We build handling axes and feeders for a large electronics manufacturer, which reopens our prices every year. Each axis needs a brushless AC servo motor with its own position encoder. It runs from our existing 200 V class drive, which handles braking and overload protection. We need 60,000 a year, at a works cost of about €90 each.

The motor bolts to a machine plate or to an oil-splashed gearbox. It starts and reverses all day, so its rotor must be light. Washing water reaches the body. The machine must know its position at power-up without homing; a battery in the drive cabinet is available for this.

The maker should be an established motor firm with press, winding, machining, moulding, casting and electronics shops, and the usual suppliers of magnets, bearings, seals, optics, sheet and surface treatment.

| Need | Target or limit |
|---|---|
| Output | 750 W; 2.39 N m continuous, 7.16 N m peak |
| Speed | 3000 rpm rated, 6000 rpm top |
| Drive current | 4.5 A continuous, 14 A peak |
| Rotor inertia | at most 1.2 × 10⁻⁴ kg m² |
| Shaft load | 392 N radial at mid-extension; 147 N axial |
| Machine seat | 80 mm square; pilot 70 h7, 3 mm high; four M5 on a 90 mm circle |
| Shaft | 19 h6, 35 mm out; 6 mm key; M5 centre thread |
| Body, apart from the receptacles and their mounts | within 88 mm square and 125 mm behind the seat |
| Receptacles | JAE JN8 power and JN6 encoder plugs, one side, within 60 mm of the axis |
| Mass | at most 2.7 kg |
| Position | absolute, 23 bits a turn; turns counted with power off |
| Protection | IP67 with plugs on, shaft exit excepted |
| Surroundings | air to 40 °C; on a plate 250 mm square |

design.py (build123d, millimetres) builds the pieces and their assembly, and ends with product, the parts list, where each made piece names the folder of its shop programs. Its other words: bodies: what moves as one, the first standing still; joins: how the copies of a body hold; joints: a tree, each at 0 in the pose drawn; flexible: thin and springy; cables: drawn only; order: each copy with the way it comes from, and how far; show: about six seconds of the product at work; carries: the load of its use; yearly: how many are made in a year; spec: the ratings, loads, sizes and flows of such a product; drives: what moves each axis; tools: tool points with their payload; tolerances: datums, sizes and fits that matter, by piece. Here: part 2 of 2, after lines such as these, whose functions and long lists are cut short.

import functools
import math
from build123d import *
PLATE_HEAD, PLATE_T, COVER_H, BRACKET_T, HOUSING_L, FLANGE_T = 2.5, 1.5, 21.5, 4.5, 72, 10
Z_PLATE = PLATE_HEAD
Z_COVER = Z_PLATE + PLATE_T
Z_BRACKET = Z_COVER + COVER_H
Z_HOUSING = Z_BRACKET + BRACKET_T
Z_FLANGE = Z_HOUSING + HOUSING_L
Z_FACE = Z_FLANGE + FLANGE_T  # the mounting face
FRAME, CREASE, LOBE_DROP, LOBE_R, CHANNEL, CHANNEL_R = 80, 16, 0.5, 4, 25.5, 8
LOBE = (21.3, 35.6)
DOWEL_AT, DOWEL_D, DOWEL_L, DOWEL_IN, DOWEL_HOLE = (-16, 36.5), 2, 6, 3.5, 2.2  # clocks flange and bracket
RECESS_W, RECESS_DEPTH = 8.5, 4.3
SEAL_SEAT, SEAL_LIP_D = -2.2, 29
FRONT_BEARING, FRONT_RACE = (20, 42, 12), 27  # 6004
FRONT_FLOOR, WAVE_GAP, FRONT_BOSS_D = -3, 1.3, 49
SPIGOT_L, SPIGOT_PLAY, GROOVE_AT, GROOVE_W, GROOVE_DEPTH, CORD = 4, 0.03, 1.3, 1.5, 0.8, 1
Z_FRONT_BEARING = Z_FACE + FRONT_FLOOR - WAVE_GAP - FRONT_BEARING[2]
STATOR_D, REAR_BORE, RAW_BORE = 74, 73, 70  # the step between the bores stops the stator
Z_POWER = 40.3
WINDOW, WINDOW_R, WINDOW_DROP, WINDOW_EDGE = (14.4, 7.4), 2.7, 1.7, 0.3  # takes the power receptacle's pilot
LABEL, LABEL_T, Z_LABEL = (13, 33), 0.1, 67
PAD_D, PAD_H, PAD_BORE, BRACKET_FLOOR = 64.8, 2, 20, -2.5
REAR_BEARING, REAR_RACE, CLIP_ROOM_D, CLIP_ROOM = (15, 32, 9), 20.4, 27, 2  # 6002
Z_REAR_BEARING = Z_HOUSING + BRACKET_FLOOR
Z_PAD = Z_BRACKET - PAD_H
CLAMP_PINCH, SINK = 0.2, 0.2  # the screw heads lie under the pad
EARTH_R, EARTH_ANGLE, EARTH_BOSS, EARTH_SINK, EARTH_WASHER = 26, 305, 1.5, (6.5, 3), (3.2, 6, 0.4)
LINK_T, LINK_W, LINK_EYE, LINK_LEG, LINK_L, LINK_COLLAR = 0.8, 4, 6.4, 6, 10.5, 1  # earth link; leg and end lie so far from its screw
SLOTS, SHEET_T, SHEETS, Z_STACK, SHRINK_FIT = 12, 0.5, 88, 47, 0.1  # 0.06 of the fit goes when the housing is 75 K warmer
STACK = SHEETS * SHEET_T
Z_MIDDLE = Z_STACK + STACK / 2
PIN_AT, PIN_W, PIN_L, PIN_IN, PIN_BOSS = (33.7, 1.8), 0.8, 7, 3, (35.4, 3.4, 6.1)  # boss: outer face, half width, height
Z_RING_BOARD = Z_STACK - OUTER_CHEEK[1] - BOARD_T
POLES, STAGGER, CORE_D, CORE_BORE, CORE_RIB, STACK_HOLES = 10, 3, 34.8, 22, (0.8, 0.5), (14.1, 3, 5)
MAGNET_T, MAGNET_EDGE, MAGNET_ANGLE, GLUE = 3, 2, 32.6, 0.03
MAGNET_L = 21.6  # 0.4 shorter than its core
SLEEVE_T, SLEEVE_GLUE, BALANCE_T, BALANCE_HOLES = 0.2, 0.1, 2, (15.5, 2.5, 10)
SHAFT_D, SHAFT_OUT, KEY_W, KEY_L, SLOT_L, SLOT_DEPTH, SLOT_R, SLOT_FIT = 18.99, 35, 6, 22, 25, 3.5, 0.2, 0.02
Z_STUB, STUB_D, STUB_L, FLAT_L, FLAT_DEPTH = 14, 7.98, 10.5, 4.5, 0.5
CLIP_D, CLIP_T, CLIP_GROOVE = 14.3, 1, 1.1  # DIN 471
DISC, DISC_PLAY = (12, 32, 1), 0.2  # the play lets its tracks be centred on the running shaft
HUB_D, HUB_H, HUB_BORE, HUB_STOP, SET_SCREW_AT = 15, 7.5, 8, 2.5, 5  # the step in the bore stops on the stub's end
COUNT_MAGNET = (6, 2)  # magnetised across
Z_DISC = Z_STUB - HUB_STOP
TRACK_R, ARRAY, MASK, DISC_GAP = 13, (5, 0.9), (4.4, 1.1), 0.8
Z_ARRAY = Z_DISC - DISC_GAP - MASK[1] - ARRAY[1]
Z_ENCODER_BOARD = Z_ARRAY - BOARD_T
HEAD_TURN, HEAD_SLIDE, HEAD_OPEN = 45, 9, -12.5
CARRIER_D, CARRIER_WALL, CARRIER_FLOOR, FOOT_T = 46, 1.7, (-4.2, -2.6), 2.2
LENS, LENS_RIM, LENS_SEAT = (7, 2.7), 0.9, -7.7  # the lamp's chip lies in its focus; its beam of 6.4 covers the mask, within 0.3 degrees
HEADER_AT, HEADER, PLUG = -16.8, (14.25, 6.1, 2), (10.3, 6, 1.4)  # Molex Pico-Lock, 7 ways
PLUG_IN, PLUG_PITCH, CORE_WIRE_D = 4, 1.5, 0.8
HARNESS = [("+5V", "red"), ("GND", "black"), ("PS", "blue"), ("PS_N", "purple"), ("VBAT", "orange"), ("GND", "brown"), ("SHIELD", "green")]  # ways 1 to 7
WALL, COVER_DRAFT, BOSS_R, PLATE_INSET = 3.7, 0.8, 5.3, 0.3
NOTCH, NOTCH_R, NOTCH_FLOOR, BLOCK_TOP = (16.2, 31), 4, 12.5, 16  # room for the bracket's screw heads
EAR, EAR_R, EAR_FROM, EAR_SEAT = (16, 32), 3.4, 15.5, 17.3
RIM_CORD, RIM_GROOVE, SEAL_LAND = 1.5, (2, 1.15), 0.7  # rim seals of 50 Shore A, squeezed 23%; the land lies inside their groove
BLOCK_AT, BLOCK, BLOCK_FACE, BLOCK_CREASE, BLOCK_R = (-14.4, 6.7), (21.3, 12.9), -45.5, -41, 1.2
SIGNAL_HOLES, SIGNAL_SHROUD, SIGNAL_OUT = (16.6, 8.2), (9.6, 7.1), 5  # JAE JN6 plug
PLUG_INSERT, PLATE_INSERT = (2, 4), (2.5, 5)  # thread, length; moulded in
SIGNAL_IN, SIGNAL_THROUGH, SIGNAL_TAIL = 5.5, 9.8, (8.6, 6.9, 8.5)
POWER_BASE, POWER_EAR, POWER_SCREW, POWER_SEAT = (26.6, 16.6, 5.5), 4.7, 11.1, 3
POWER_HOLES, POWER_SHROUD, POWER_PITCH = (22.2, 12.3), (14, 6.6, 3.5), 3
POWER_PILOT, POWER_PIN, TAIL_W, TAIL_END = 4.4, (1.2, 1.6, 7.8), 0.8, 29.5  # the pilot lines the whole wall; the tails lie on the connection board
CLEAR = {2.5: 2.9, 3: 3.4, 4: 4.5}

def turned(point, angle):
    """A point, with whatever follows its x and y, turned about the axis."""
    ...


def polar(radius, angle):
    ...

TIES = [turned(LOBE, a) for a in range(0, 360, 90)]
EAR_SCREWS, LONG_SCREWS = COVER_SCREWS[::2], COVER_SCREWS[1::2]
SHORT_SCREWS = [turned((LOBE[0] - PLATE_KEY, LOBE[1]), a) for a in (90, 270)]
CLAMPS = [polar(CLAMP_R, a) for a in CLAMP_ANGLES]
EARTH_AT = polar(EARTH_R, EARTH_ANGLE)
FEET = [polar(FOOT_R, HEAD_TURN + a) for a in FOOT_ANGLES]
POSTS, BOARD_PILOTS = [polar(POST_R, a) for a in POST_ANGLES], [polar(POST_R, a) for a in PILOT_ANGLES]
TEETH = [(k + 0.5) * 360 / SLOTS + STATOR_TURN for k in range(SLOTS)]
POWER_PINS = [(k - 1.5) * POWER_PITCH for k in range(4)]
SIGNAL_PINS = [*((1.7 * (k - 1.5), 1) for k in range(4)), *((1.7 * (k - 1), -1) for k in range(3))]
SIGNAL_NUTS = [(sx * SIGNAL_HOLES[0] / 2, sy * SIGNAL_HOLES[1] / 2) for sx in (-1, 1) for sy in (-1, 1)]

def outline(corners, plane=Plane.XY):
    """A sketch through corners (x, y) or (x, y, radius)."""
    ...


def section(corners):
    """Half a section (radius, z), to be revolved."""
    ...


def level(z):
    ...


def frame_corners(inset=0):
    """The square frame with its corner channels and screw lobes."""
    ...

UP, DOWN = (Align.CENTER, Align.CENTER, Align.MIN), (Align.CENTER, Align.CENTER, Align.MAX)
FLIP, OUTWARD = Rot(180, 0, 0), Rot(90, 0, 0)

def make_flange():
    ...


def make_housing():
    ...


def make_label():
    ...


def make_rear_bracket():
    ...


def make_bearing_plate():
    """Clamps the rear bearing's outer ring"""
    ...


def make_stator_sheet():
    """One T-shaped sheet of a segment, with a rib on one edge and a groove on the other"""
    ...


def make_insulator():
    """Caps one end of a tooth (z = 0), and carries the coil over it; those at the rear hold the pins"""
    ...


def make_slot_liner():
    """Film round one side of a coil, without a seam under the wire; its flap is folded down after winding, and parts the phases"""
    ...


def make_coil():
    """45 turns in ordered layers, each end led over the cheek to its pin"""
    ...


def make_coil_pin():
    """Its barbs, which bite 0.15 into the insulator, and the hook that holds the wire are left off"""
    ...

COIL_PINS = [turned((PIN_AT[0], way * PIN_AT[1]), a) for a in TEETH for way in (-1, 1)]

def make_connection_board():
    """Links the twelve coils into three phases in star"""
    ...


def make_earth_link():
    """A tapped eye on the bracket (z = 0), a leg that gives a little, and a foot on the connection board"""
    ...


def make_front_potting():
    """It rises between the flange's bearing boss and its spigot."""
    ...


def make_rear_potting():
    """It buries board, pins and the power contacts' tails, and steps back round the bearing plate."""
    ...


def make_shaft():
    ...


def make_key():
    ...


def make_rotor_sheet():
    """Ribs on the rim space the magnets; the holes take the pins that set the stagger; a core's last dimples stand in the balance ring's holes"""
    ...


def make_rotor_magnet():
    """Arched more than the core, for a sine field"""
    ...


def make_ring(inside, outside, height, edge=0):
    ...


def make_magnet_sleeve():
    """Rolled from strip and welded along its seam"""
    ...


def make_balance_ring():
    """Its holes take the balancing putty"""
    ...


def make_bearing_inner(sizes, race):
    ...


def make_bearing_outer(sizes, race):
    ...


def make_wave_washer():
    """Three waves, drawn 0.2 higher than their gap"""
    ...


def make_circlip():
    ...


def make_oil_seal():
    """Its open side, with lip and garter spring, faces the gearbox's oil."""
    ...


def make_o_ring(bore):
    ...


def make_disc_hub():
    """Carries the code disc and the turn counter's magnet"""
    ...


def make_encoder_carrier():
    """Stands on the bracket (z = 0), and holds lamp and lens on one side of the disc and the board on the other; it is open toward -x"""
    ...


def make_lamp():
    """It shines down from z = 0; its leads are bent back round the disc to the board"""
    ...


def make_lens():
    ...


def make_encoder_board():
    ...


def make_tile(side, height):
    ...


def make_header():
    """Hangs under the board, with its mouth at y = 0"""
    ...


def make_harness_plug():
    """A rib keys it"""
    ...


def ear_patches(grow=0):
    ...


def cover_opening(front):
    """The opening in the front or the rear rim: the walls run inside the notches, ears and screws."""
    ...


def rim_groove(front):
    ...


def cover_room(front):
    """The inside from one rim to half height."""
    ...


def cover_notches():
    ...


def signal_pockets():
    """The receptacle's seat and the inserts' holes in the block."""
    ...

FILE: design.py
@functools.cache
def make_encoder_cover():
    foot = BLOCK_AT[1] - BLOCK[1] / 2
    with BuildPart() as cover:
        extrude(outline(frame_corners(), level(COVER_H)), amount=COVER_H, dir=(0, 0, -1), taper=COVER_DRAFT)
        # the connector block, whose roof slopes up to a crease and runs on flat to the wall
        for y, grow, top in ((BLOCK_FACE, 0, foot + BLOCK[1]), (BLOCK_CREASE, 0.05, BLOCK_TOP + 0.1), (-LOBE[1] + 1, 0.12, BLOCK_TOP + 0.2)):
            with BuildSketch(Plane.XZ.offset(-y)):
                with Locations((BLOCK_AT[0], foot - grow)):
                    RectangleRounded(BLOCK[0] + 2 * grow, top - foot + grow, BLOCK_R, align=(Align.CENTER, Align.MIN))
        loft(ruled=True)
        for hollow in (cover_room(False), cover_room(True), cover_notches(), signal_pockets()):
            add(hollow, mode=Mode.SUBTRACT)
        extrude(ear_patches(), amount=EAR_FROM, taper=COVER_DRAFT, mode=Mode.SUBTRACT)
        with Locations([Pos(*at, EAR_FROM) * FLIP for at in EAR_SCREWS]):
            CounterBoreHole(CLEAR[2.5] / 2, 5.4 / 2, EAR_SEAT - EAR_FROM, depth=COVER_H - EAR_FROM)
        with Locations([(*at, COVER_H / 2) for at in LONG_SCREWS]):
            Cone(CLEAR[2.5] / 2, CLEAR[2.5] / 2 + 0.11, COVER_H / 2, align=UP, mode=Mode.SUBTRACT)
            Cone(CLEAR[2.5] / 2 + 0.11, CLEAR[2.5] / 2, COVER_H / 2, align=DOWN, mode=Mode.SUBTRACT)
        with Locations(SHORT_SCREWS):
            Cylinder((PLATE_INSERT[0] + 1) / 2, PLATE_INSERT[1], align=UP, mode=Mode.SUBTRACT)
            Cone(1.05, 0.85, NOTCH_FLOOR - 2.5, align=UP, mode=Mode.SUBTRACT)
        # a groove for a seal in each rim
        extrude(rim_groove(False), amount=RIM_GROOVE[1], dir=(0, 0, 1), mode=Mode.SUBTRACT)
        extrude(level(COVER_H) * rim_groove(True), amount=RIM_GROOVE[1], dir=(0, 0, -1), mode=Mode.SUBTRACT)
    return cover.part


def rim_seal(front):
    """A round cord, moulded to the line of its groove"""
    with BuildSketch() as middle:
        offset(cover_opening(front), SEAL_LAND + RIM_GROOVE[0] / 2, mode=Mode.ADD)
    path = middle.wire()
    with BuildPart() as seal:
        with BuildSketch(Plane(origin=path @ 0, x_dir=(0, 0, 1), z_dir=path % 0)):
            Circle(RIM_CORD / 2)
        sweep(path=path, transition=Transition.ROUND)
    return seal.part


def make_bracket_seal():
    return rim_seal(True)


def make_plate_seal():
    return rim_seal(False)


def make_back_plate():
    with BuildPart() as plate:
        with BuildSketch():
            add(outline(frame_corners(PLATE_INSET)))
            add(ear_patches(PLATE_INSET), mode=Mode.SUBTRACT)
            offset(amount=-1)
            offset(amount=1)
        extrude(amount=PLATE_T, dir=(0, 0, 1))
        with Locations(LONG_SCREWS + SHORT_SCREWS):
            Hole(CLEAR[2.5] / 2)
    return plate.part


# ================================================================ connectors (z points out of the motor)
POWER_RING = (WINDOW[0] + 2.8, WINDOW[1] + 2.8, WINDOW_R + 1.4)  # middle line of its O-ring


def power_pilot():
    with BuildPart() as pilot:
        with BuildSketch():
            with Locations((0, -WINDOW_DROP)):
                RectangleRounded(WINDOW[0] - 0.2, WINDOW[1] - 0.2, WINDOW_R - 0.1)
        extrude(amount=-POWER_PILOT)
        chamfer(pilot.edges().group_by(Axis.Z)[0], 0.3)
    return pilot.part


def make_power_contact():
    """A pin, cranked inside the moulding to a square tail with a lead-in"""
    d, root, tip = POWER_PIN
    top, end = Z_RING_BOARD - Z_POWER, TAIL_END - FRAME / 2
    tail = [(0, root), (0, root + TAIL_W), (top - TAIL_W, root + TAIL_W), (top - TAIL_W, end), (top - 0.4, end), (top, end + 1), (top, root)]
    with BuildPart() as contact:
        with Locations((0, 0, root)):
            add(make_contact(d, tip - root))
        extrude(outline(tail, Plane.YZ), amount=TAIL_W / 2, both=True)
    return contact.part


def make_power_receptacle():
    wide, high, thick = POWER_BASE
    with BuildPart() as body:
        with BuildSketch():
            RectangleRounded(wide, high, 2)
            with GridLocations(2 * POWER_SCREW, 0, 2, 1):
                Circle(POWER_EAR)
        extrude(amount=thick)
        with BuildSketch(level(thick)):
            RectangleRounded(*POWER_SHROUD[:2], 0.5)
        extrude(amount=POWER_SHROUD[2])
        with BuildSketch(level(thick + POWER_SHROUD[2])):
            Rectangle(POWER_SHROUD[0] - 1.4, POWER_SHROUD[1] - 1.4)
            with Locations((0, 0.7 - POWER_SHROUD[1] / 2)):
                Rectangle(0.9, 0.8, mode=Mode.SUBTRACT)  # keys the plug
        extrude(amount=-5.5, mode=Mode.SUBTRACT)
        with BuildSketch(level(thick)):
            with GridLocations(0, 9.4, 1, 2):
                SlotOverall(14.6, 1)
            with GridLocations(*POWER_HOLES, 2, 2):
                Circle(2.2 / 2)
        extrude(amount=-3.8, mode=Mode.SUBTRACT)
        with Locations([(x, 0, thick) for x in (-POWER_SCREW, POWER_SCREW)]):
            CounterBoreHole(2.7 / 2, 5.8 / 2, thick - POWER_SEAT)
        # pilot in the housing's window, and the O-ring's groove
        add(power_pilot())
        with BuildSketch():
            with Locations((0, -WINDOW_DROP)):
                RectangleRounded(POWER_RING[0] + 1.3, POWER_RING[1] + 1.3, POWER_RING[2] + 0.65)
                RectangleRounded(POWER_RING[0] - 1.3, POWER_RING[1] - 1.3, POWER_RING[2] - 0.65, mode=Mode.SUBTRACT)
        extrude(amount=GROOVE_DEPTH, mode=Mode.SUBTRACT)
        with Locations([(x, 0) for x in POWER_PINS]):
            add(make_power_contact(), mode=Mode.SUBTRACT)
    return body.part


def make_power_o_ring():
    with BuildPart() as ring:
        with BuildSketch(mode=Mode.PRIVATE) as middle:
            RectangleRounded(*POWER_RING)
        with BuildSketch(Plane.YZ):
            with Locations((POWER_RING[1] / 2, 0)):
                Circle(CORD / 2)
        sweep(path=middle.wire())
    return ring.part


def make_contact(d, length):
    with BuildPart() as pin:
        Cylinder(d / 2, length, align=UP)
        fillet(pin.edges().sort_by(Axis.Z)[-1], 0.4 * d)
    return pin.part


def make_encoder_receptacle():
    with BuildPart() as body:
        with BuildSketch(level(-SIGNAL_IN)):
            RectangleRounded(*SIGNAL_SHROUD, 0.5)
        extrude(amount=SIGNAL_IN + SIGNAL_OUT)
        with BuildSketch():
            RectangleRounded(*SIGNAL_TAIL[:2], 0.5)
        extrude(amount=-SIGNAL_TAIL[2])
        with BuildSketch(level(SIGNAL_OUT)):
            Rectangle(SIGNAL_SHROUD[0] - 1.5, SIGNAL_SHROUD[1] - 1.9)
        extrude(amount=-5, mode=Mode.SUBTRACT)
        with Locations((0, SIGNAL_SHROUD[1] / 2, SIGNAL_OUT - 2.5)):
            Box(1, 0.8, 1.4)  # keys the plug
        with Locations(SIGNAL_PINS):
            Hole(0.6 / 2)
    return body.part


# ================================================================ standard fasteners
def shank(d, length):
    return [(d / 2, -length + 0.12 * d), (0.38 * d, -length), (0, -length)]


def make_cap_screw(d, length):
    """ISO 4762"""
    head, key = {2.5: (4.5, 2), 3: (5.5, 2.5), 4: (7, 3)}[d]
    with BuildPart() as screw:
        revolve(section([(0, d), (head / 2 - 0.09 * d, d), (head / 2, 0.9 * d), (head / 2, 0), (d / 2, 0), *shank(d, length)]), Axis.Z)
        with BuildSketch(level(d)):
            RegularPolygon(key / 2, 6, major_radius=False)
        extrude(amount=-0.55 * d, mode=Mode.SUBTRACT)
    return screw.part


def make_pan_screw(d, length, tapping=False):
    """ISO 7045, or ISO 7049 with a point"""
    head, high = {2.2: (4.2, 1.8), 2.5: (5, 2.1), 3: (5.6, 2.4)}[d]
    tip = [(d / 2, 0.8 * d - length), (0.2, -length), (0, -length)] if tapping else shank(d, length)
    with BuildPart() as screw:
        revolve(section([(0, high), (head / 2, high, 0.55 * high), (head / 2, 0), (d / 2, 0), *tip]), Axis.Z)
        for angle in (0, 90):
            slot = outline([(-0.28 * head, high), (-0.1 * head, 0.4 * high), (0.1 * head, 0.4 * high), (0.28 * head, high)], Plane.XZ.rotated((0, 0, angle)))
            extrude(slot, amount=0.06 * head, both=True, mode=Mode.SUBTRACT)
    return screw.part


def make_countersunk_screw(d, length):
    """ISO 10642"""
    with BuildPart() as screw:
        revolve(section([(0, 0), (1.12 * d, 0), (d / 2, -0.62 * d), *shank(d, length)]), Axis.Z)
        with BuildSketch():
            RegularPolygon(d / 3, 6, major_radius=False)
        extrude(amount=-0.44 * d, mode=Mode.SUBTRACT)
    return screw.part


def make_set_screw(d, length):
    """ISO 4026"""
    with BuildPart() as screw:
        revolve(section([(0, 0), (d / 2, 0), *shank(d, length)]), Axis.Z)
        with BuildSketch():
            RegularPolygon(d / 4, 6, major_radius=False)
        extrude(amount=-0.39 * length, mode=Mode.SUBTRACT)
    return screw.part


def make_insert(d, length):
    with BuildPart() as insert:
        Cylinder((d + 1) / 2, length, align=DOWN)
        Hole(d / 2)
    return insert.part


AT_POWER = Pos(0, -FRAME / 2, Z_POWER) * OUTWARD
AT_SIGNAL = Pos(BLOCK_AT[0], BLOCK_FACE, Z_COVER + BLOCK_AT[1]) * OUTWARD
Z_CLAMP, Z_EARTH = Z_REAR_BEARING + REAR_BEARING[2], Z_HOUSING + EARTH_BOSS
AT_LINK = Pos(*EARTH_AT, Z_EARTH) * Rot(0, 0, EARTH_ANGLE - 90)
HEAD = Rot(0, 0, HEAD_TURN)
AT_HEADER = Pos(HEADER_AT, 0, Z_ENCODER_BOARD) * Rot(0, 0, -90)
WAYS = [AT_HEADER * Pos((3 - k) * PLUG_PITCH, PLUG_IN - PLUG[1], -HEADER[2] / 2) for k in range(len(HARNESS))]  # where the cores enter the plug, in the head's frame

if __name__ == "__main__":
    stator_sheet, insulator, coil, coil_pin = make_stator_sheet(), make_insulator(), make_coil(), make_coil_pin()
    rotor_sheet, rotor_magnet, balance_ring = make_rotor_sheet(), make_rotor_magnet(), make_balance_ring()
    tie_screw, dowel = make_cap_screw(4, 12), make_ring(0, DOWEL_D, DOWEL_L, 0.2)
    slot_liner, power_contact, signal_contact = make_slot_liner(), make_power_contact(), make_contact(0.6, 12.5)
    assembly = Compound(children=[
        Pos(0, 0, Z_HOUSING) * make_housing(),  # Housing-1
        Pos(0, 0, Z_FACE) * make_flange(),  # Flange-1
        Pos(0, 0, Z_HOUSING) * make_rear_bracket(),  # Rear bracket-1
        *[Pos(*at, Z_FACE - RECESS_DEPTH) * tie_screw for at in TIES],  # Tie screw
        *[Pos(*at, Z_BRACKET) * FLIP * tie_screw for at in TIES],  # Tie screw
        Pos(*DOWEL_AT, Z_FLANGE - DOWEL_IN) * dowel,  # Dowel-1
        Pos(*DOWEL_AT, Z_HOUSING + DOWEL_IN - DOWEL_L) * dowel,  # Dowel-2
        Pos(0, 0, Z_FLANGE - GROOVE_AT - GROOVE_W / 2) * make_o_ring(STATOR_D - 2 * CORD),  # Flange O-ring-1
        Pos(0, 0, Z_HOUSING + GROOVE_AT + GROOVE_W / 2) * make_o_ring(REAR_BORE - 2 * CORD),  # Bracket O-ring-1
        Pos(0, 0, Z_FACE + SEAL_SEAT) * make_oil_seal(),  # Oil seal-1
        Plane(origin=(-FRAME / 2, 0, Z_LABEL), x_dir=(0, -1, 0), z_dir=(-1, 0, 0)).location * make_label(),  # Label-1
        *[Pos(0, 0, Z_STACK + k * SHEET_T) * Rot(0, 0, a) * stator_sheet for a in TEETH for k in range(SHEETS)],  # Stator sheet
        *[Pos(0, 0, Z_MIDDLE) * Rot(0, 0, a) * way * Pos(0, 0, STACK / 2) * insulator for a in TEETH for way in (FLIP, Rot())],  # Insulator
        *[Pos(0, 0, Z_MIDDLE) * Rot(0, 0, a) * way * slot_liner for a in TEETH for way in (FLIP, Rot())],  # Slot liner
        *[Pos(0, 0, Z_MIDDLE) * Rot(0, 0, a) * coil for a in TEETH],  # Stator coil
        *[Pos(*at, Z_STACK - PIN_BOSS[2] + PIN_IN) * Rot(0, 0, TEETH[k // 2]) * coil_pin for k, at in enumerate(COIL_PINS)],  # Coil pin
        Pos(0, 0, Z_RING_BOARD) * make_connection_board(),  # Connection board-1
        Pos(0, 0, Z_MIDDLE) * make_front_potting(),  # Front potting-1
        Pos(0, 0, Z_MIDDLE) * make_rear_potting(),  # Rear potting-1
        Pos(0, 0, Z_STUB) * make_shaft(),  # Shaft-1
        Pos(0, SLOT_DEPTH - SHAFT_D / 2 - KEY_W / 2, Z_FACE + SHAFT_OUT) * make_key(),  # Key-1
        *[Pos(0, 0, Z_MIDDLE) * way * Pos(0, 0, k * SHEET_T) * rotor_sheet for way in (FLIP, Rot(0, 0, STAGGER)) for k in range(SHEETS // 2)],  # Rotor sheet
        *[Pos(0, 0, Z_STACK + GLUE + row * (STACK - MAGNET_L - 2 * GLUE)) * Rot(0, 0, k * 360 / POLES + row * STAGGER) * rotor_magnet for row in (0, 1) for k in range(POLES)],  # Rotor magnet
        Pos(0, 0, Z_STACK - BALANCE_T) * make_magnet_sleeve(),  # Magnet sleeve-1
        *[Pos(0, 0, z) * Rot(0, 0, a) * balance_ring for z, a in ((Z_STACK + STACK, STAGGER), (Z_STACK - BALANCE_T, 0))],  # Balance ring
        Pos(0, 0, Z_FRONT_BEARING) * make_bearing_inner(FRONT_BEARING, FRONT_RACE),  # Front bearing inner-1
        Pos(0, 0, Z_FRONT_BEARING) * make_bearing_outer(FRONT_BEARING, FRONT_RACE),  # Front bearing outer-1
        Pos(0, 0, Z_FACE + FRONT_FLOOR - WAVE_GAP / 2) * make_wave_washer(),  # Wave washer-1
        Pos(0, 0, Z_REAR_BEARING) * make_bearing_inner(REAR_BEARING, REAR_RACE),  # Rear bearing inner-1
        Pos(0, 0, Z_REAR_BEARING) * make_bearing_outer(REAR_BEARING, REAR_RACE),  # Rear bearing outer-1
        Pos(0, 0, Z_REAR_BEARING - CLIP_T) * make_circlip(),  # Circlip-1
        Pos(0, 0, Z_CLAMP) * make_bearing_plate(),  # Bearing plate-1
        *[Pos(*at, Z_PAD + SINK) * FLIP * make_countersunk_screw(3, 16) for at in CLAMPS],  # Bearing plate screw
        AT_LINK * make_earth_link(),  # Earth link-1
        Pos(*EARTH_AT, Z_PAD + EARTH_SINK[1]) * FLIP * make_ring(*EARTH_WASHER),  # Earth washer-1
        Pos(*EARTH_AT, Z_PAD + EARTH_SINK[1] - EARTH_WASHER[2]) * FLIP * make_pan_screw(3, 8),  # Earth screw-1
        AT_POWER * make_power_receptacle(),  # Power receptacle-1
        *[AT_POWER * Pos(x, 0) * power_contact for x in POWER_PINS],  # Power contact
        AT_POWER * Pos(0, -WINDOW_DROP, GROOVE_DEPTH / 2) * make_power_o_ring(),  # Receptacle O-ring-1
        *[AT_POWER * Pos(x, 0, POWER_SEAT) * make_pan_screw(2.5, 6) for x in (-POWER_SCREW, POWER_SCREW)],  # Receptacle screw
        HEAD * Pos(0, 0, Z_PAD) * make_encoder_carrier(),  # Encoder carrier-1
        *[Pos(*at, Z_PAD - FOOT_T) * FLIP * make_pan_screw(2.5, 6) for at in FEET],  # Carrier screw
        HEAD * Pos(TRACK_R, 0, Z_PAD + CARRIER_FLOOR[1]) * make_lamp(),  # Encoder LED-1
        HEAD * Pos(TRACK_R, 0, Z_PAD + LENS_SEAT) * make_lens(),  # Collimator lens-1
        Pos(0, 0, Z_DISC) * make_disc_hub(),  # Disc hub-1
        Pos(0, 0, Z_DISC) * make_ring(*DISC),  # Code disc-1
        Pos(0, 0, Z_DISC) * make_ring(0, *COUNT_MAGNET, 0.15),  # Counter magnet-1
        Pos(0, FLAT_DEPTH - STUB_D / 2 - 4, Z_DISC + SET_SCREW_AT) * OUTWARD * make_set_screw(3, 4),  # Hub screw-1
        HEAD * Pos(0, 0, Z_ENCODER_BOARD) * make_encoder_board(),  # Encoder board-1
        HEAD * Pos(TRACK_R, 0, Z_ARRAY) * make_tile(*ARRAY),  # Photodiode array-1
        HEAD * Pos(TRACK_R, 0, Z_ARRAY + ARRAY[1]) * make_tile(*MASK),  # Encoder mask-1
        *[HEAD * Pos(*at, Z_ENCODER_BOARD) * FLIP * make_pan_screw(2.2, 6.5, True) for at in POSTS],  # Board screw
        HEAD * AT_HEADER * make_header(),  # Harness socket-1
        HEAD * AT_HEADER * Pos(0, PLUG_IN, -HEADER[2] / 2) * make_harness_plug(),  # Harness plug-1
        Pos(0, 0, Z_COVER) * make_encoder_cover(),  # Encoder cover-1
        Pos(0, 0, Z_BRACKET - RIM_GROOVE[1] / 2) * make_bracket_seal(),  # Bracket seal-1
        Pos(0, 0, Z_COVER + RIM_GROOVE[1] / 2) * make_plate_seal(),  # Plate seal-1
        AT_SIGNAL * make_encoder_receptacle(),  # Encoder receptacle-1
        *[AT_SIGNAL * Pos(*at, -SIGNAL_TAIL[2]) * signal_contact for at in SIGNAL_PINS],  # Encoder contact
        *[AT_SIGNAL * Pos(*at) * make_insert(*PLUG_INSERT) for at in SIGNAL_NUTS],  # Plug insert
        *[Pos(*at, Z_COVER) * FLIP * make_insert(*PLATE_INSERT) for at in SHORT_SCREWS],  # Plate insert
        *[Pos(*at, Z_COVER + EAR_SEAT) * FLIP * make_pan_screw(2.5, 10) for at in EAR_SCREWS],  # Ear screw
        Pos(0, 0, Z_PLATE) * make_back_plate(),  # Back plate-1
        *[Pos(*at, Z_PLATE) * FLIP * make_cap_screw(2.5, 30) for at in LONG_SCREWS],  # Cover screw
        *[Pos(*at, Z_PLATE) * FLIP * make_cap_screw(2.5, 6) for at in SHORT_SCREWS],  # Plate screw
    ])


def copies(piece, count, first=1):
    return [f"{piece}-{k}" for k in range(first, first + count)]


def put(names, way=None, travel=0, **more):
    return {"put": [names] if isinstance(names, str) else names, **({"from": way, "travel": travel} if way else {}), **more}


def stacked(sheets, way):
    return [put(sheets[0]), *(put(sheet, way, 2) for sheet in sheets[1:])]


def harness_core(way, pin, colour):
    """AWG 30, from a contact of the encoder receptacle to its way in the plug."""
    contact = (BLOCK_AT[0] + pin[0], BLOCK_FACE + SIGNAL_TAIL[2], Z_COVER + BLOCK_AT[1] + pin[1])
    plug = (HEAD * way).position
    return {"d": CORE_WIRE_D, "finish": f"{colour} plastic", "through": [["stator", list(contact), [0, 1, 0]], ["stator", list(plug), list(OUTBOARD)]]}


FRONT, REAR, SIDE, OUTBOARD = (0, 0, 1), (0, 0, -1), (0, -1, 0), turned((1, 0, 0), HEAD_TURN)
SEGMENTS = [copies("Stator sheet", SHEETS, 1 + k * SHEETS) for k in range(SLOTS)]
CORES = [copies("Rotor sheet", SHEETS // 2, 1 + row * SHEETS // 2) for row in (0, 1)]
ROWS = [copies("Rotor magnet", POLES, 1 + row * POLES) for row in (0, 1)]
WELDED = range(7, SHEETS, 18)  # the sheets on which the five laser spots of each seam lie
POWER_UNIT, SIGNAL_UNIT = "JAE JN8 power receptacle, 4 pins with solder tails, 200 V 6 A", "JAE JN6CR07PM2 encoder receptacle, 7 pins"

product = {
    "name": "AC servo motor, 750 W, 80 mm frame, with 23-bit absolute encoder",
    "yearly": 60000,
    "pieces": {
        "Housing": {"folder": "housing", "material": "aluminium 6063-T6", "finish": "anodised aluminium"},
        "Flange": {"folder": "flange", "material": "aluminium A380", "finish": "aluminium"},
        "Rear bracket": {"folder": "rear_bracket", "material": "aluminium A380", "finish": "aluminium"},
        "Shaft": {"folder": "shaft", "material": "steel C45", "finish": "steel"},
        "Stator sheet": {"folder": "stator_sheet", "material": "electrical steel M400-50A", "finish": "steel"},
        "Insulator": {"folder": "insulator", "material": "PBT-GF30 V0", "finish": "white plastic"},
        "Slot liner": {"folder": "slot_liner", "material": "PET", "finish": "white plastic", "flexible": True},
        "Earth link": {"folder": "earth_link", "material": "brass C260", "finish": "tin", "threads": [{"male": False, "d": 3, "pitch": 0.5, "from": [0, 0, 0], "to": [0, 0, LINK_T + LINK_COLLAR]}]},
        "Connection board": {"folder": "connection_board", "material": "FR4", "finish": "green plastic"},
        "Rotor sheet": {"folder": "rotor_sheet", "material": "electrical steel M400-50A", "finish": "steel"},
        "Magnet sleeve": {"folder": "magnet_sleeve", "material": "stainless steel 304", "finish": "stainless steel"},
        "Balance ring": {"folder": "balance_ring", "material": "aluminium 5052-H32", "finish": "aluminium"},
        "Bearing plate": {"folder": "bearing_plate", "material": "structural steel S355", "finish": "zinc steel"},
        "Encoder carrier": {"folder": "encoder_carrier", "material": "PPS-GF40", "finish": "#d8c9a3 plastic"},
        "Disc hub": {"folder": "disc_hub", "material": "brass C360", "finish": "brass"},
        "Encoder board": {"folder": "encoder_board", "material": "FR4", "finish": "green plastic"},
        "Encoder cover": {"folder": "encoder_cover", "material": "PBT-GF30 V0", "finish": "black plastic"},
        "Bracket seal": {"folder": "bracket_seal", "material": "rubber NBR", "finish": "black rubber"},
        "Plate seal": {"folder": "plate_seal", "material": "rubber NBR", "finish": "black rubber"},
        "Back plate": {"folder": "back_plate", "material": "steel DC01", "finish": "black paint"},
        "Label": {"folder": "label", "material": "PET", "finish": "white plastic"},
        "Stator coil": {"bought": "enamelled copper wire 0.8, class F, 45 turns", "material": "copper", "finish": "copper", "grams": 24.5},
        "Coil pin": {"bought": "square terminal pin 0.8 x 7, barbed, tinned", "material": "brass", "finish": "tin", "grams": 0.04},
        "Front potting": {"bought": "epoxy potting resin, heat conducting, class F", "material": "epoxy resin", "finish": "#3a3632 plastic", "grams": 14},
        "Rear potting": {"bought": "epoxy potting resin, heat conducting, class F", "material": "epoxy resin", "finish": "#3a3632 plastic", "grams": 27},
        "Rotor magnet": {"bought": "NdFeB N45SH arc magnet 11 x 3 x 21.6, nickel plated", "material": "NdFeB", "finish": "nickel", "grams": 4.6},
        "Key": {"bought": "parallel key DIN 6885 B 6 x 6 x 22", "material": "steel", "finish": "steel", "grams": 6.2},
        "Front bearing inner": {"bought": "BEARING 6004"},
        "Front bearing outer": {"bought": "BEARING 6004"},
        "Rear bearing inner": {"bought": "BEARING 6002"},
        "Rear bearing outer": {"bought": "BEARING 6002"},
        "Wave washer": {"bought": "wave spring washer 41 x 34 x 0.4, free height 3, for a 6004", "material": "spring steel", "finish": "blackened steel", "grams": 1.3, "flexible": True},
        "Circlip": {"bought": "circlip DIN 471 15 x 1", "material": "spring steel", "finish": "blackened steel", "grams": 0.7, "flexible": True},
        "Oil seal": {"bought": "radial shaft seal DIN 3760 A 20 x 32 x 5 FKM", "material": "rubber FKM", "finish": "black rubber", "grams": 4},
        "Flange O-ring": {"bought": "ORING 72x1"},
        "Bracket O-ring": {"bought": "ORING 71x1"},
        "Receptacle O-ring": {"bought": "O-ring 14 x 1 NBR", "material": "rubber NBR", "finish": "black rubber", "grams": 0.05},
        "Dowel": {"bought": "ISO2338 2x6"},
        "Tie screw": {"bought": "ISO4762 M4x12", "finish": "blackened steel"},
        "Bearing plate screw": {"bought": "ISO10642 M3x16"},
        "Earth washer": {"bought": "serrated lock washer DIN 6798 A 3.2", "material": "spring steel", "finish": "zinc steel", "grams": 0.05},
        "Earth screw": {"bought": "ISO7045 M3x8"},
        "Power receptacle": {"bought": POWER_UNIT, "material": "PBT-GF30 V0", "finish": "#26262b plastic", "grams": 4},
        "Power contact": {"bought": POWER_UNIT, "material": "brass", "finish": "gold", "grams": 0.1},
        "Receptacle screw": {"bought": "ISO7045 M2.5x6", "finish": "chrome"},
        "Carrier screw": {"bought": "ISO7045 M2.5x6"},
        "Encoder LED": {"bought": "point-source infrared LED, TO-46, spot 0.05, 850 nm, 1.5 V 20 mA, to 125 C", "material": "steel", "finish": "gold", "grams": 0.25},
        "Collimator lens": {"bought": "aspheric collimator lens 7 x 2.7, focal length 6", "material": "glass", "finish": "clear", "grams": 0.2},
        "Code disc": {"bought": "glass code disc 32 x 12 x 1, chrome vernier tracks of 1024 lines", "material": "glass", "finish": "clear", "grams": 1.7},
        "Counter magnet": {"bought": "NdFeB N42SH disc magnet 6 x 2, magnetised across, nickel plated", "material": "NdFeB", "finish": "nickel", "grams": 0.42},
        "Hub screw": {"bought": "ISO4026 M3x4"},
        "Photodiode array": {"bought": "vernier photodiode array with differential outputs, optical QFN 5 x 5, 3.3 V, to 110 C", "material": "epoxy", "finish": "black plastic", "grams": 0.06},
        "Encoder mask": {"bought": "glass reticle 4.4 x 4.4 x 1.1 for the code disc", "material": "glass", "finish": "clear", "grams": 0.05},
        "Board screw": {"bought": "TAPPING 2.2x6.5"},
        "Harness socket": {"bought": "Molex Pico-Lock 504050-0791 header, 7 ways, to 105 C", "material": "PA6", "finish": "black plastic", "grams": 0.25},
        "Harness plug": {"bought": "Molex Pico-Lock 504051-0701 plug, 7 ways, to 105 C", "material": "PA6", "finish": "black plastic", "grams": 0.1},
        "Encoder receptacle": {"bought": SIGNAL_UNIT, "material": "PBT-GF30 V0", "finish": "#26262b plastic", "grams": 1},
        "Encoder contact": {"bought": SIGNAL_UNIT, "material": "brass", "finish": "gold", "grams": 0.03},
        "Plug insert": {"bought": "INSERT M2x4"},
        "Plate insert": {"bought": "INSERT M2.5x5"},
        "Ear screw": {"bought": "ISO7045 M2.5x10"},
        "Cover screw": {"bought": "ISO4762 M2.5x30", "finish": "blackened steel"},
        "Plate screw": {"bought": "ISO4762 M2.5x6", "finish": "blackened steel"},
    },
    # the rim of the bracket's pad centres the read head, so it runs true to spigot and bearing seat
    "tolerances": {"Rear bracket": {"features": [{"at": [0, 0, -BRACKET_T - PAD_H / 2], "d": PAD_D, "size": "h7", "position": 0.04}]}},
    "bodies": {
        "stator": ["Housing-1"],
        "rotor": ["Shaft-1", "Key-1", *CORES[0], *CORES[1], *ROWS[0], *ROWS[1], "Magnet sleeve-1", *copies("Balance ring", 2), "Front bearing inner-1", "Rear bearing inner-1",
                  "Circlip-1", "Disc hub-1", "Code disc-1", "Counter magnet-1", "Hub screw-1"],
    },

    "joins": [
        # every screw that runs in metal, but for the earth screw, has thread locker, which is not listed here
        # the dies lock the sheets into stacks by their dimples, and thin glue is wicked in; laser spots in the notches of the rim weld the wound segments into a ring
        *[[a, b, "glue"] for stack in SEGMENTS + CORES for a, b in zip(stack, stack[1:])],
        *[[SEGMENTS[k - 1][j], SEGMENTS[k][j], "weld"] for k in range(SLOTS) for j in WELDED],
        *[[resin, other, "glue"] for resin, end in (("Front potting-1", -1), ("Rear potting-1", 0)) for other in ("Housing-1", *copies("Stator coil", SLOTS), *(s[end] for s in SEGMENTS))],
        *[[f"Stator coil-{k // 2 + 1}", f"{piece}-{k + 1}", "tie"] for k in range(2 * SLOTS) for piece in ("Insulator", "Slot liner")],
        *[[f"Coil pin-{k + 1}", other, how] for k in range(2 * SLOTS) for other, how in ((f"Insulator-{k // 2 * 2 + 1}", "press"), (f"Stator coil-{k // 2 + 1}", "solder"), ("Connection board-1", "solder"))],
        *[[name, "Connection board-1", "solder"] for name in (*copies("Power contact", 4), "Earth link-1")],
        *[[name, "Shaft-1", "press"] for name in (*CORES[0], *CORES[1], *copies("Balance ring", 2), "Front bearing inner-1", "Rear bearing inner-1")],
        ["Key-1", "Shaft-1", "press"],  # tight between the flanks of its P9 slot only, until the load's hub shuts it in
        # each magnet is bonded to the sheets under it, between their ribs; only its bond to ring and sleeve is listed
        *[[magnet, other, "glue"] for row, ring in zip(ROWS, ("Balance ring-2", "Balance ring-1")) for magnet in row for other in (ring, "Magnet sleeve-1")],
        *[["Magnet sleeve-1", ring, "glue"] for ring in copies("Balance ring", 2)],
        ["Circlip-1", "Shaft-1", "snap"],
        ["Oil seal-1", "Flange-1", "press"],
        *[[dowel, "Housing-1", "press"] for dowel in copies("Dowel", 2)],
        ["Label-1", "Housing-1", "glue"],
        ["Code disc-1", "Disc hub-1", "glue"],
        ["Counter magnet-1", "Disc hub-1", "glue"],
        *[[name, "Encoder carrier-1", "glue"] for name in ("Encoder LED-1", "Collimator lens-1")],
        *[[name, "Encoder board-1", "solder"] for name in ("Encoder LED-1", "Photodiode array-1", "Harness socket-1")],
        ["Encoder mask-1", "Photodiode array-1", "glue"],
        ["Harness plug-1", "Harness socket-1", "press"],  # its latches are left off
        ["Encoder receptacle-1", "Encoder cover-1", "glue"],
        *[["Encoder cover-1", insert, "overmould"] for insert in copies("Plug insert", 4) + copies("Plate insert", 2)],
    ],
    "joints": [{"name": "shaft", "type": "hinge", "on": "stator", "moves": "rotor", "at": [0, 0, Z_FACE], "axis": [0, 0, 1]}],
    # 4 x 45 turns a phase, 0.75 ohm cold; with the magnets at 100 C and the iron's saturation, 4.0 A gives 2.40 N m and 12.6 A gives 7.27 N m
    # 3000 rpm rated, 6000 top; 36 V between the lines at 1000 rpm, so the drive weakens the field from 5000
    "drives": [{"joint": "shaft", "by": ["Stator coil-1", "Rotor magnet-1"], "rated": 2.39, "peak": 7.16, "speed": 36000, "brake": False}],
    "tools": [{"on": "Shaft-1", "at": [0, 0, Z_FACE + SHAFT_OUT], "payload_kg": 15}],
    # Rails, all from the separate drive, which also holds the breaker, the overload trip and the stop circuit; the motor has no fuse, brake or fan:
    #   U, V, W    inverter, 200 V, 4.0 A rated, 12.6 A peak: power contacts 1 to 3, whose tails are soldered to the connection board, coils in star
    #   PE         power contact 4, soldered to one land with the earth link, which has its own screw in the bracket
    #   5 V, 0 V   encoder supply, 0.15 A: encoder receptacle, harness, encoder board; three 3.3 V regulators feed optics, line driver and controller
    #   3.6 V      outside battery, under 0.1 mA: the same harness, for the turn counter while the drive is off
    #   PS, /PS    RS-485 pair from the encoder board to the drive, and the shield: the same harness
    "cables": [harness_core(way, pin, colour) for way, pin, (_, colour) in zip(WAYS, sorted(SIGNAL_PINS, reverse=True), HARNESS)],
    "order": [
        *[{"group": f"tooth {k + 1}", "steps": [
            *stacked(SEGMENTS[k], FRONT),
            put(f"Insulator-{2 * k + 1}", REAR, 6), put(f"Insulator-{2 * k + 2}", FRONT, 6),
            put(f"Slot liner-{2 * k + 1}", turned((0, -1, 0), a), 10), put(f"Slot liner-{2 * k + 2}", turned((0, 1, 0), a), 10),
            put(copies("Coil pin", 2, 2 * k + 1), REAR, 6),
            put(f"Stator coil-{k + 1}", in_place="wound")]} for k, a in enumerate(TEETH)],
        {"group": "ring board", "steps": [put("Connection board-1"), put("Earth link-1", REAR, 4)]},
        {"group": "stator", "steps": [put("@tooth 1"), *[put(f"@tooth {k + 1}", FRONT, 65) for k in range(1, SLOTS)], put("@ring board", REAR, 6)]},
        *[{"group": f"core {row + 1}", "steps": stacked(core, way)} for row, (core, way) in enumerate(zip(CORES, (REAR, FRONT)))],
        {"group": "hub", "steps": [put("Disc hub-1"), put("Counter magnet-1", REAR, 4)]},
        {"group": "bracket", "steps": [put("Rear bracket-1"), put("Bracket O-ring-1", FRONT, 10)]},
        {"group": "rotor", "steps": [
            put("Shaft-1"), put("Balance ring-1", REAR, 85), put("@core 2", REAR, 85), put("@core 1", REAR, 65), put("Balance ring-2", REAR, 40),
            *[put(magnet, (*polar(1, k * 360 / POLES + row * STAGGER), 0), 8) for row in (1, 0) for k, magnet in enumerate(ROWS[row])],
            put("Magnet sleeve-1", REAR, 85),
            # each bearing is pressed on by its inner ring, while a tube anvil bears on a shoulder at the shaft's other end
            put(["Front bearing inner-1", "Front bearing outer-1"], FRONT, 55),
            put("Bearing plate-1", REAR, 30), put(["Rear bearing inner-1", "Rear bearing outer-1"], REAR, 26), put("Circlip-1", REAR, 15),
            put("@bracket", REAR, 26), put(copies("Bearing plate screw", 3), REAR, 20)]},
        {"group": "flange", "steps": [put("Flange-1"), put("Flange O-ring-1", REAR, 10)]},
        {"group": "board", "steps": [put("Encoder board-1"), put("Photodiode array-1", FRONT, 4), put("Encoder mask-1", FRONT, 4), put("Harness socket-1", REAR, 5)]},
        # the read head is soldered, washed and tried by itself, and comes off the motor again by its three screws
        {"group": "read head", "steps": [
            put("Encoder carrier-1"), put("Collimator lens-1", REAR, 10), put("Encoder LED-1", FRONT, 18), put("@board", REAR, 8), put(copies("Board screw", 3), REAR, 9)]},
        {"group": "receptacle", "steps": [put(["Power receptacle-1", *copies("Power contact", 4)]), put("Receptacle O-ring-1", (0, 1, 0), 13)]},
        {"group": "cover", "steps": [
            # the inserts stand in the mould, and come out of it with the cover
            put("Encoder cover-1"), put(copies("Plug insert", 4), SIDE, 6), put(copies("Plate insert", 2), REAR, 7),
            put(["Encoder receptacle-1", *copies("Encoder contact", 7)], SIDE, 12), put("Bracket seal-1", FRONT, 4), put("Plate seal-1", REAR, 4)]},
        # the shrinking fixture clocks the stator by its weld notches and the housing by its dowel
        put("Housing-1"), put("Dowel-1", FRONT, 8), put("Dowel-2", REAR, 8), put("@stator", FRONT, 75),
        # the tails slide onto their lands, and are soldered through the open rear end; the receptacle and its O-ring then shut the window
        put("@receptacle", SIDE, 13), put(copies("Receptacle screw", 2), SIDE, 12),
        # rear end up, on a stepped mandrel whose plate seals in the front bore; one pour under vacuum, past the board's rim, fills both ends and the slots too
        put("Front potting-1", in_place="poured"), put("Rear potting-1", in_place="poured"),
        # the rotor is held between its centres against the magnets' pull, and its front bearing leads through the stator's bore
        put("@rotor", REAR, 125), put(copies("Tie screw", 4, 5), REAR, 16), put("Earth washer-1", REAR, 6), put("Earth screw-1", REAR, 14),
        put("Wave washer-1", FRONT, 45), put("@flange", FRONT, 55), put(copies("Tie screw", 4), FRONT, 16), put("Oil seal-1", FRONT, 40), put("Key-1", SIDE, 8),
        # the hub goes on to its stop, which gives the gap; the disc is then centred to 0.002 under a camera while the shaft turns, and its glue is cured by UV
        put("@hub", REAR, 10), put("Hub screw-1", SIDE, 8), put("Code disc-1", REAR, 4),
        # the head is slid over the disc until both hooks bear; the tracks' offsets, the error left in a turn and the winding's angle are measured and stored in it
        put("@read head", path=[[HEAD_SLIDE * v for v in OUTBOARD], [0, 0, -22]]), put(copies("Carrier screw", 3), REAR, 20),
        put("@cover", REAR, 26), put(copies("Ear screw", 2), REAR, 32), put("Harness plug-1", [-v for v in OUTBOARD], 5),
        put("Back plate-1", REAR, 6), put(copies("Cover screw", 2) + copies("Plate screw", 2), REAR, 32), put("Label-1", (-1, 0, 0), 5),
    ],
    "show": [{"move": {"shaft": 90}, "seconds": 0.7}, {"move": {"shaft": 180}, "seconds": 0.7}, {"move": {"shaft": 360}, "seconds": 0.9},
             {"move": {"shaft": 1440}, "seconds": 1.8, "steady": True}, {"move": {"shaft": 0}, "seconds": 2}],
    "carries": [{"on": ["Shaft-1"], "newtons": 147}],
    # at rated load it loses 74 W: 50 in the winding at 120 C, 16 in the iron, 8 in seal and bearings; on a plate 250 square in air of 40 C the housing reaches 95 C
    "spec": {
        "grams": 2300, "size": [FRAME, None, Z_FACE + SHAFT_OUT], "volts": 200, "watts": 750, "ip": 67,  # with both plugs on, and but for the shaft's exit
        "mates": [["Flange-1", "PCD 90"], ["Shaft-1", "M5"]],
        "loads": [{"on": "Shaft-1", "newtons": 392, "way": [1, 0, 0], "at": [0, 0, Z_FACE + SHAFT_OUT / 2]}, {"joint": "shaft", "newton_metres": 7.16}],
    },
}
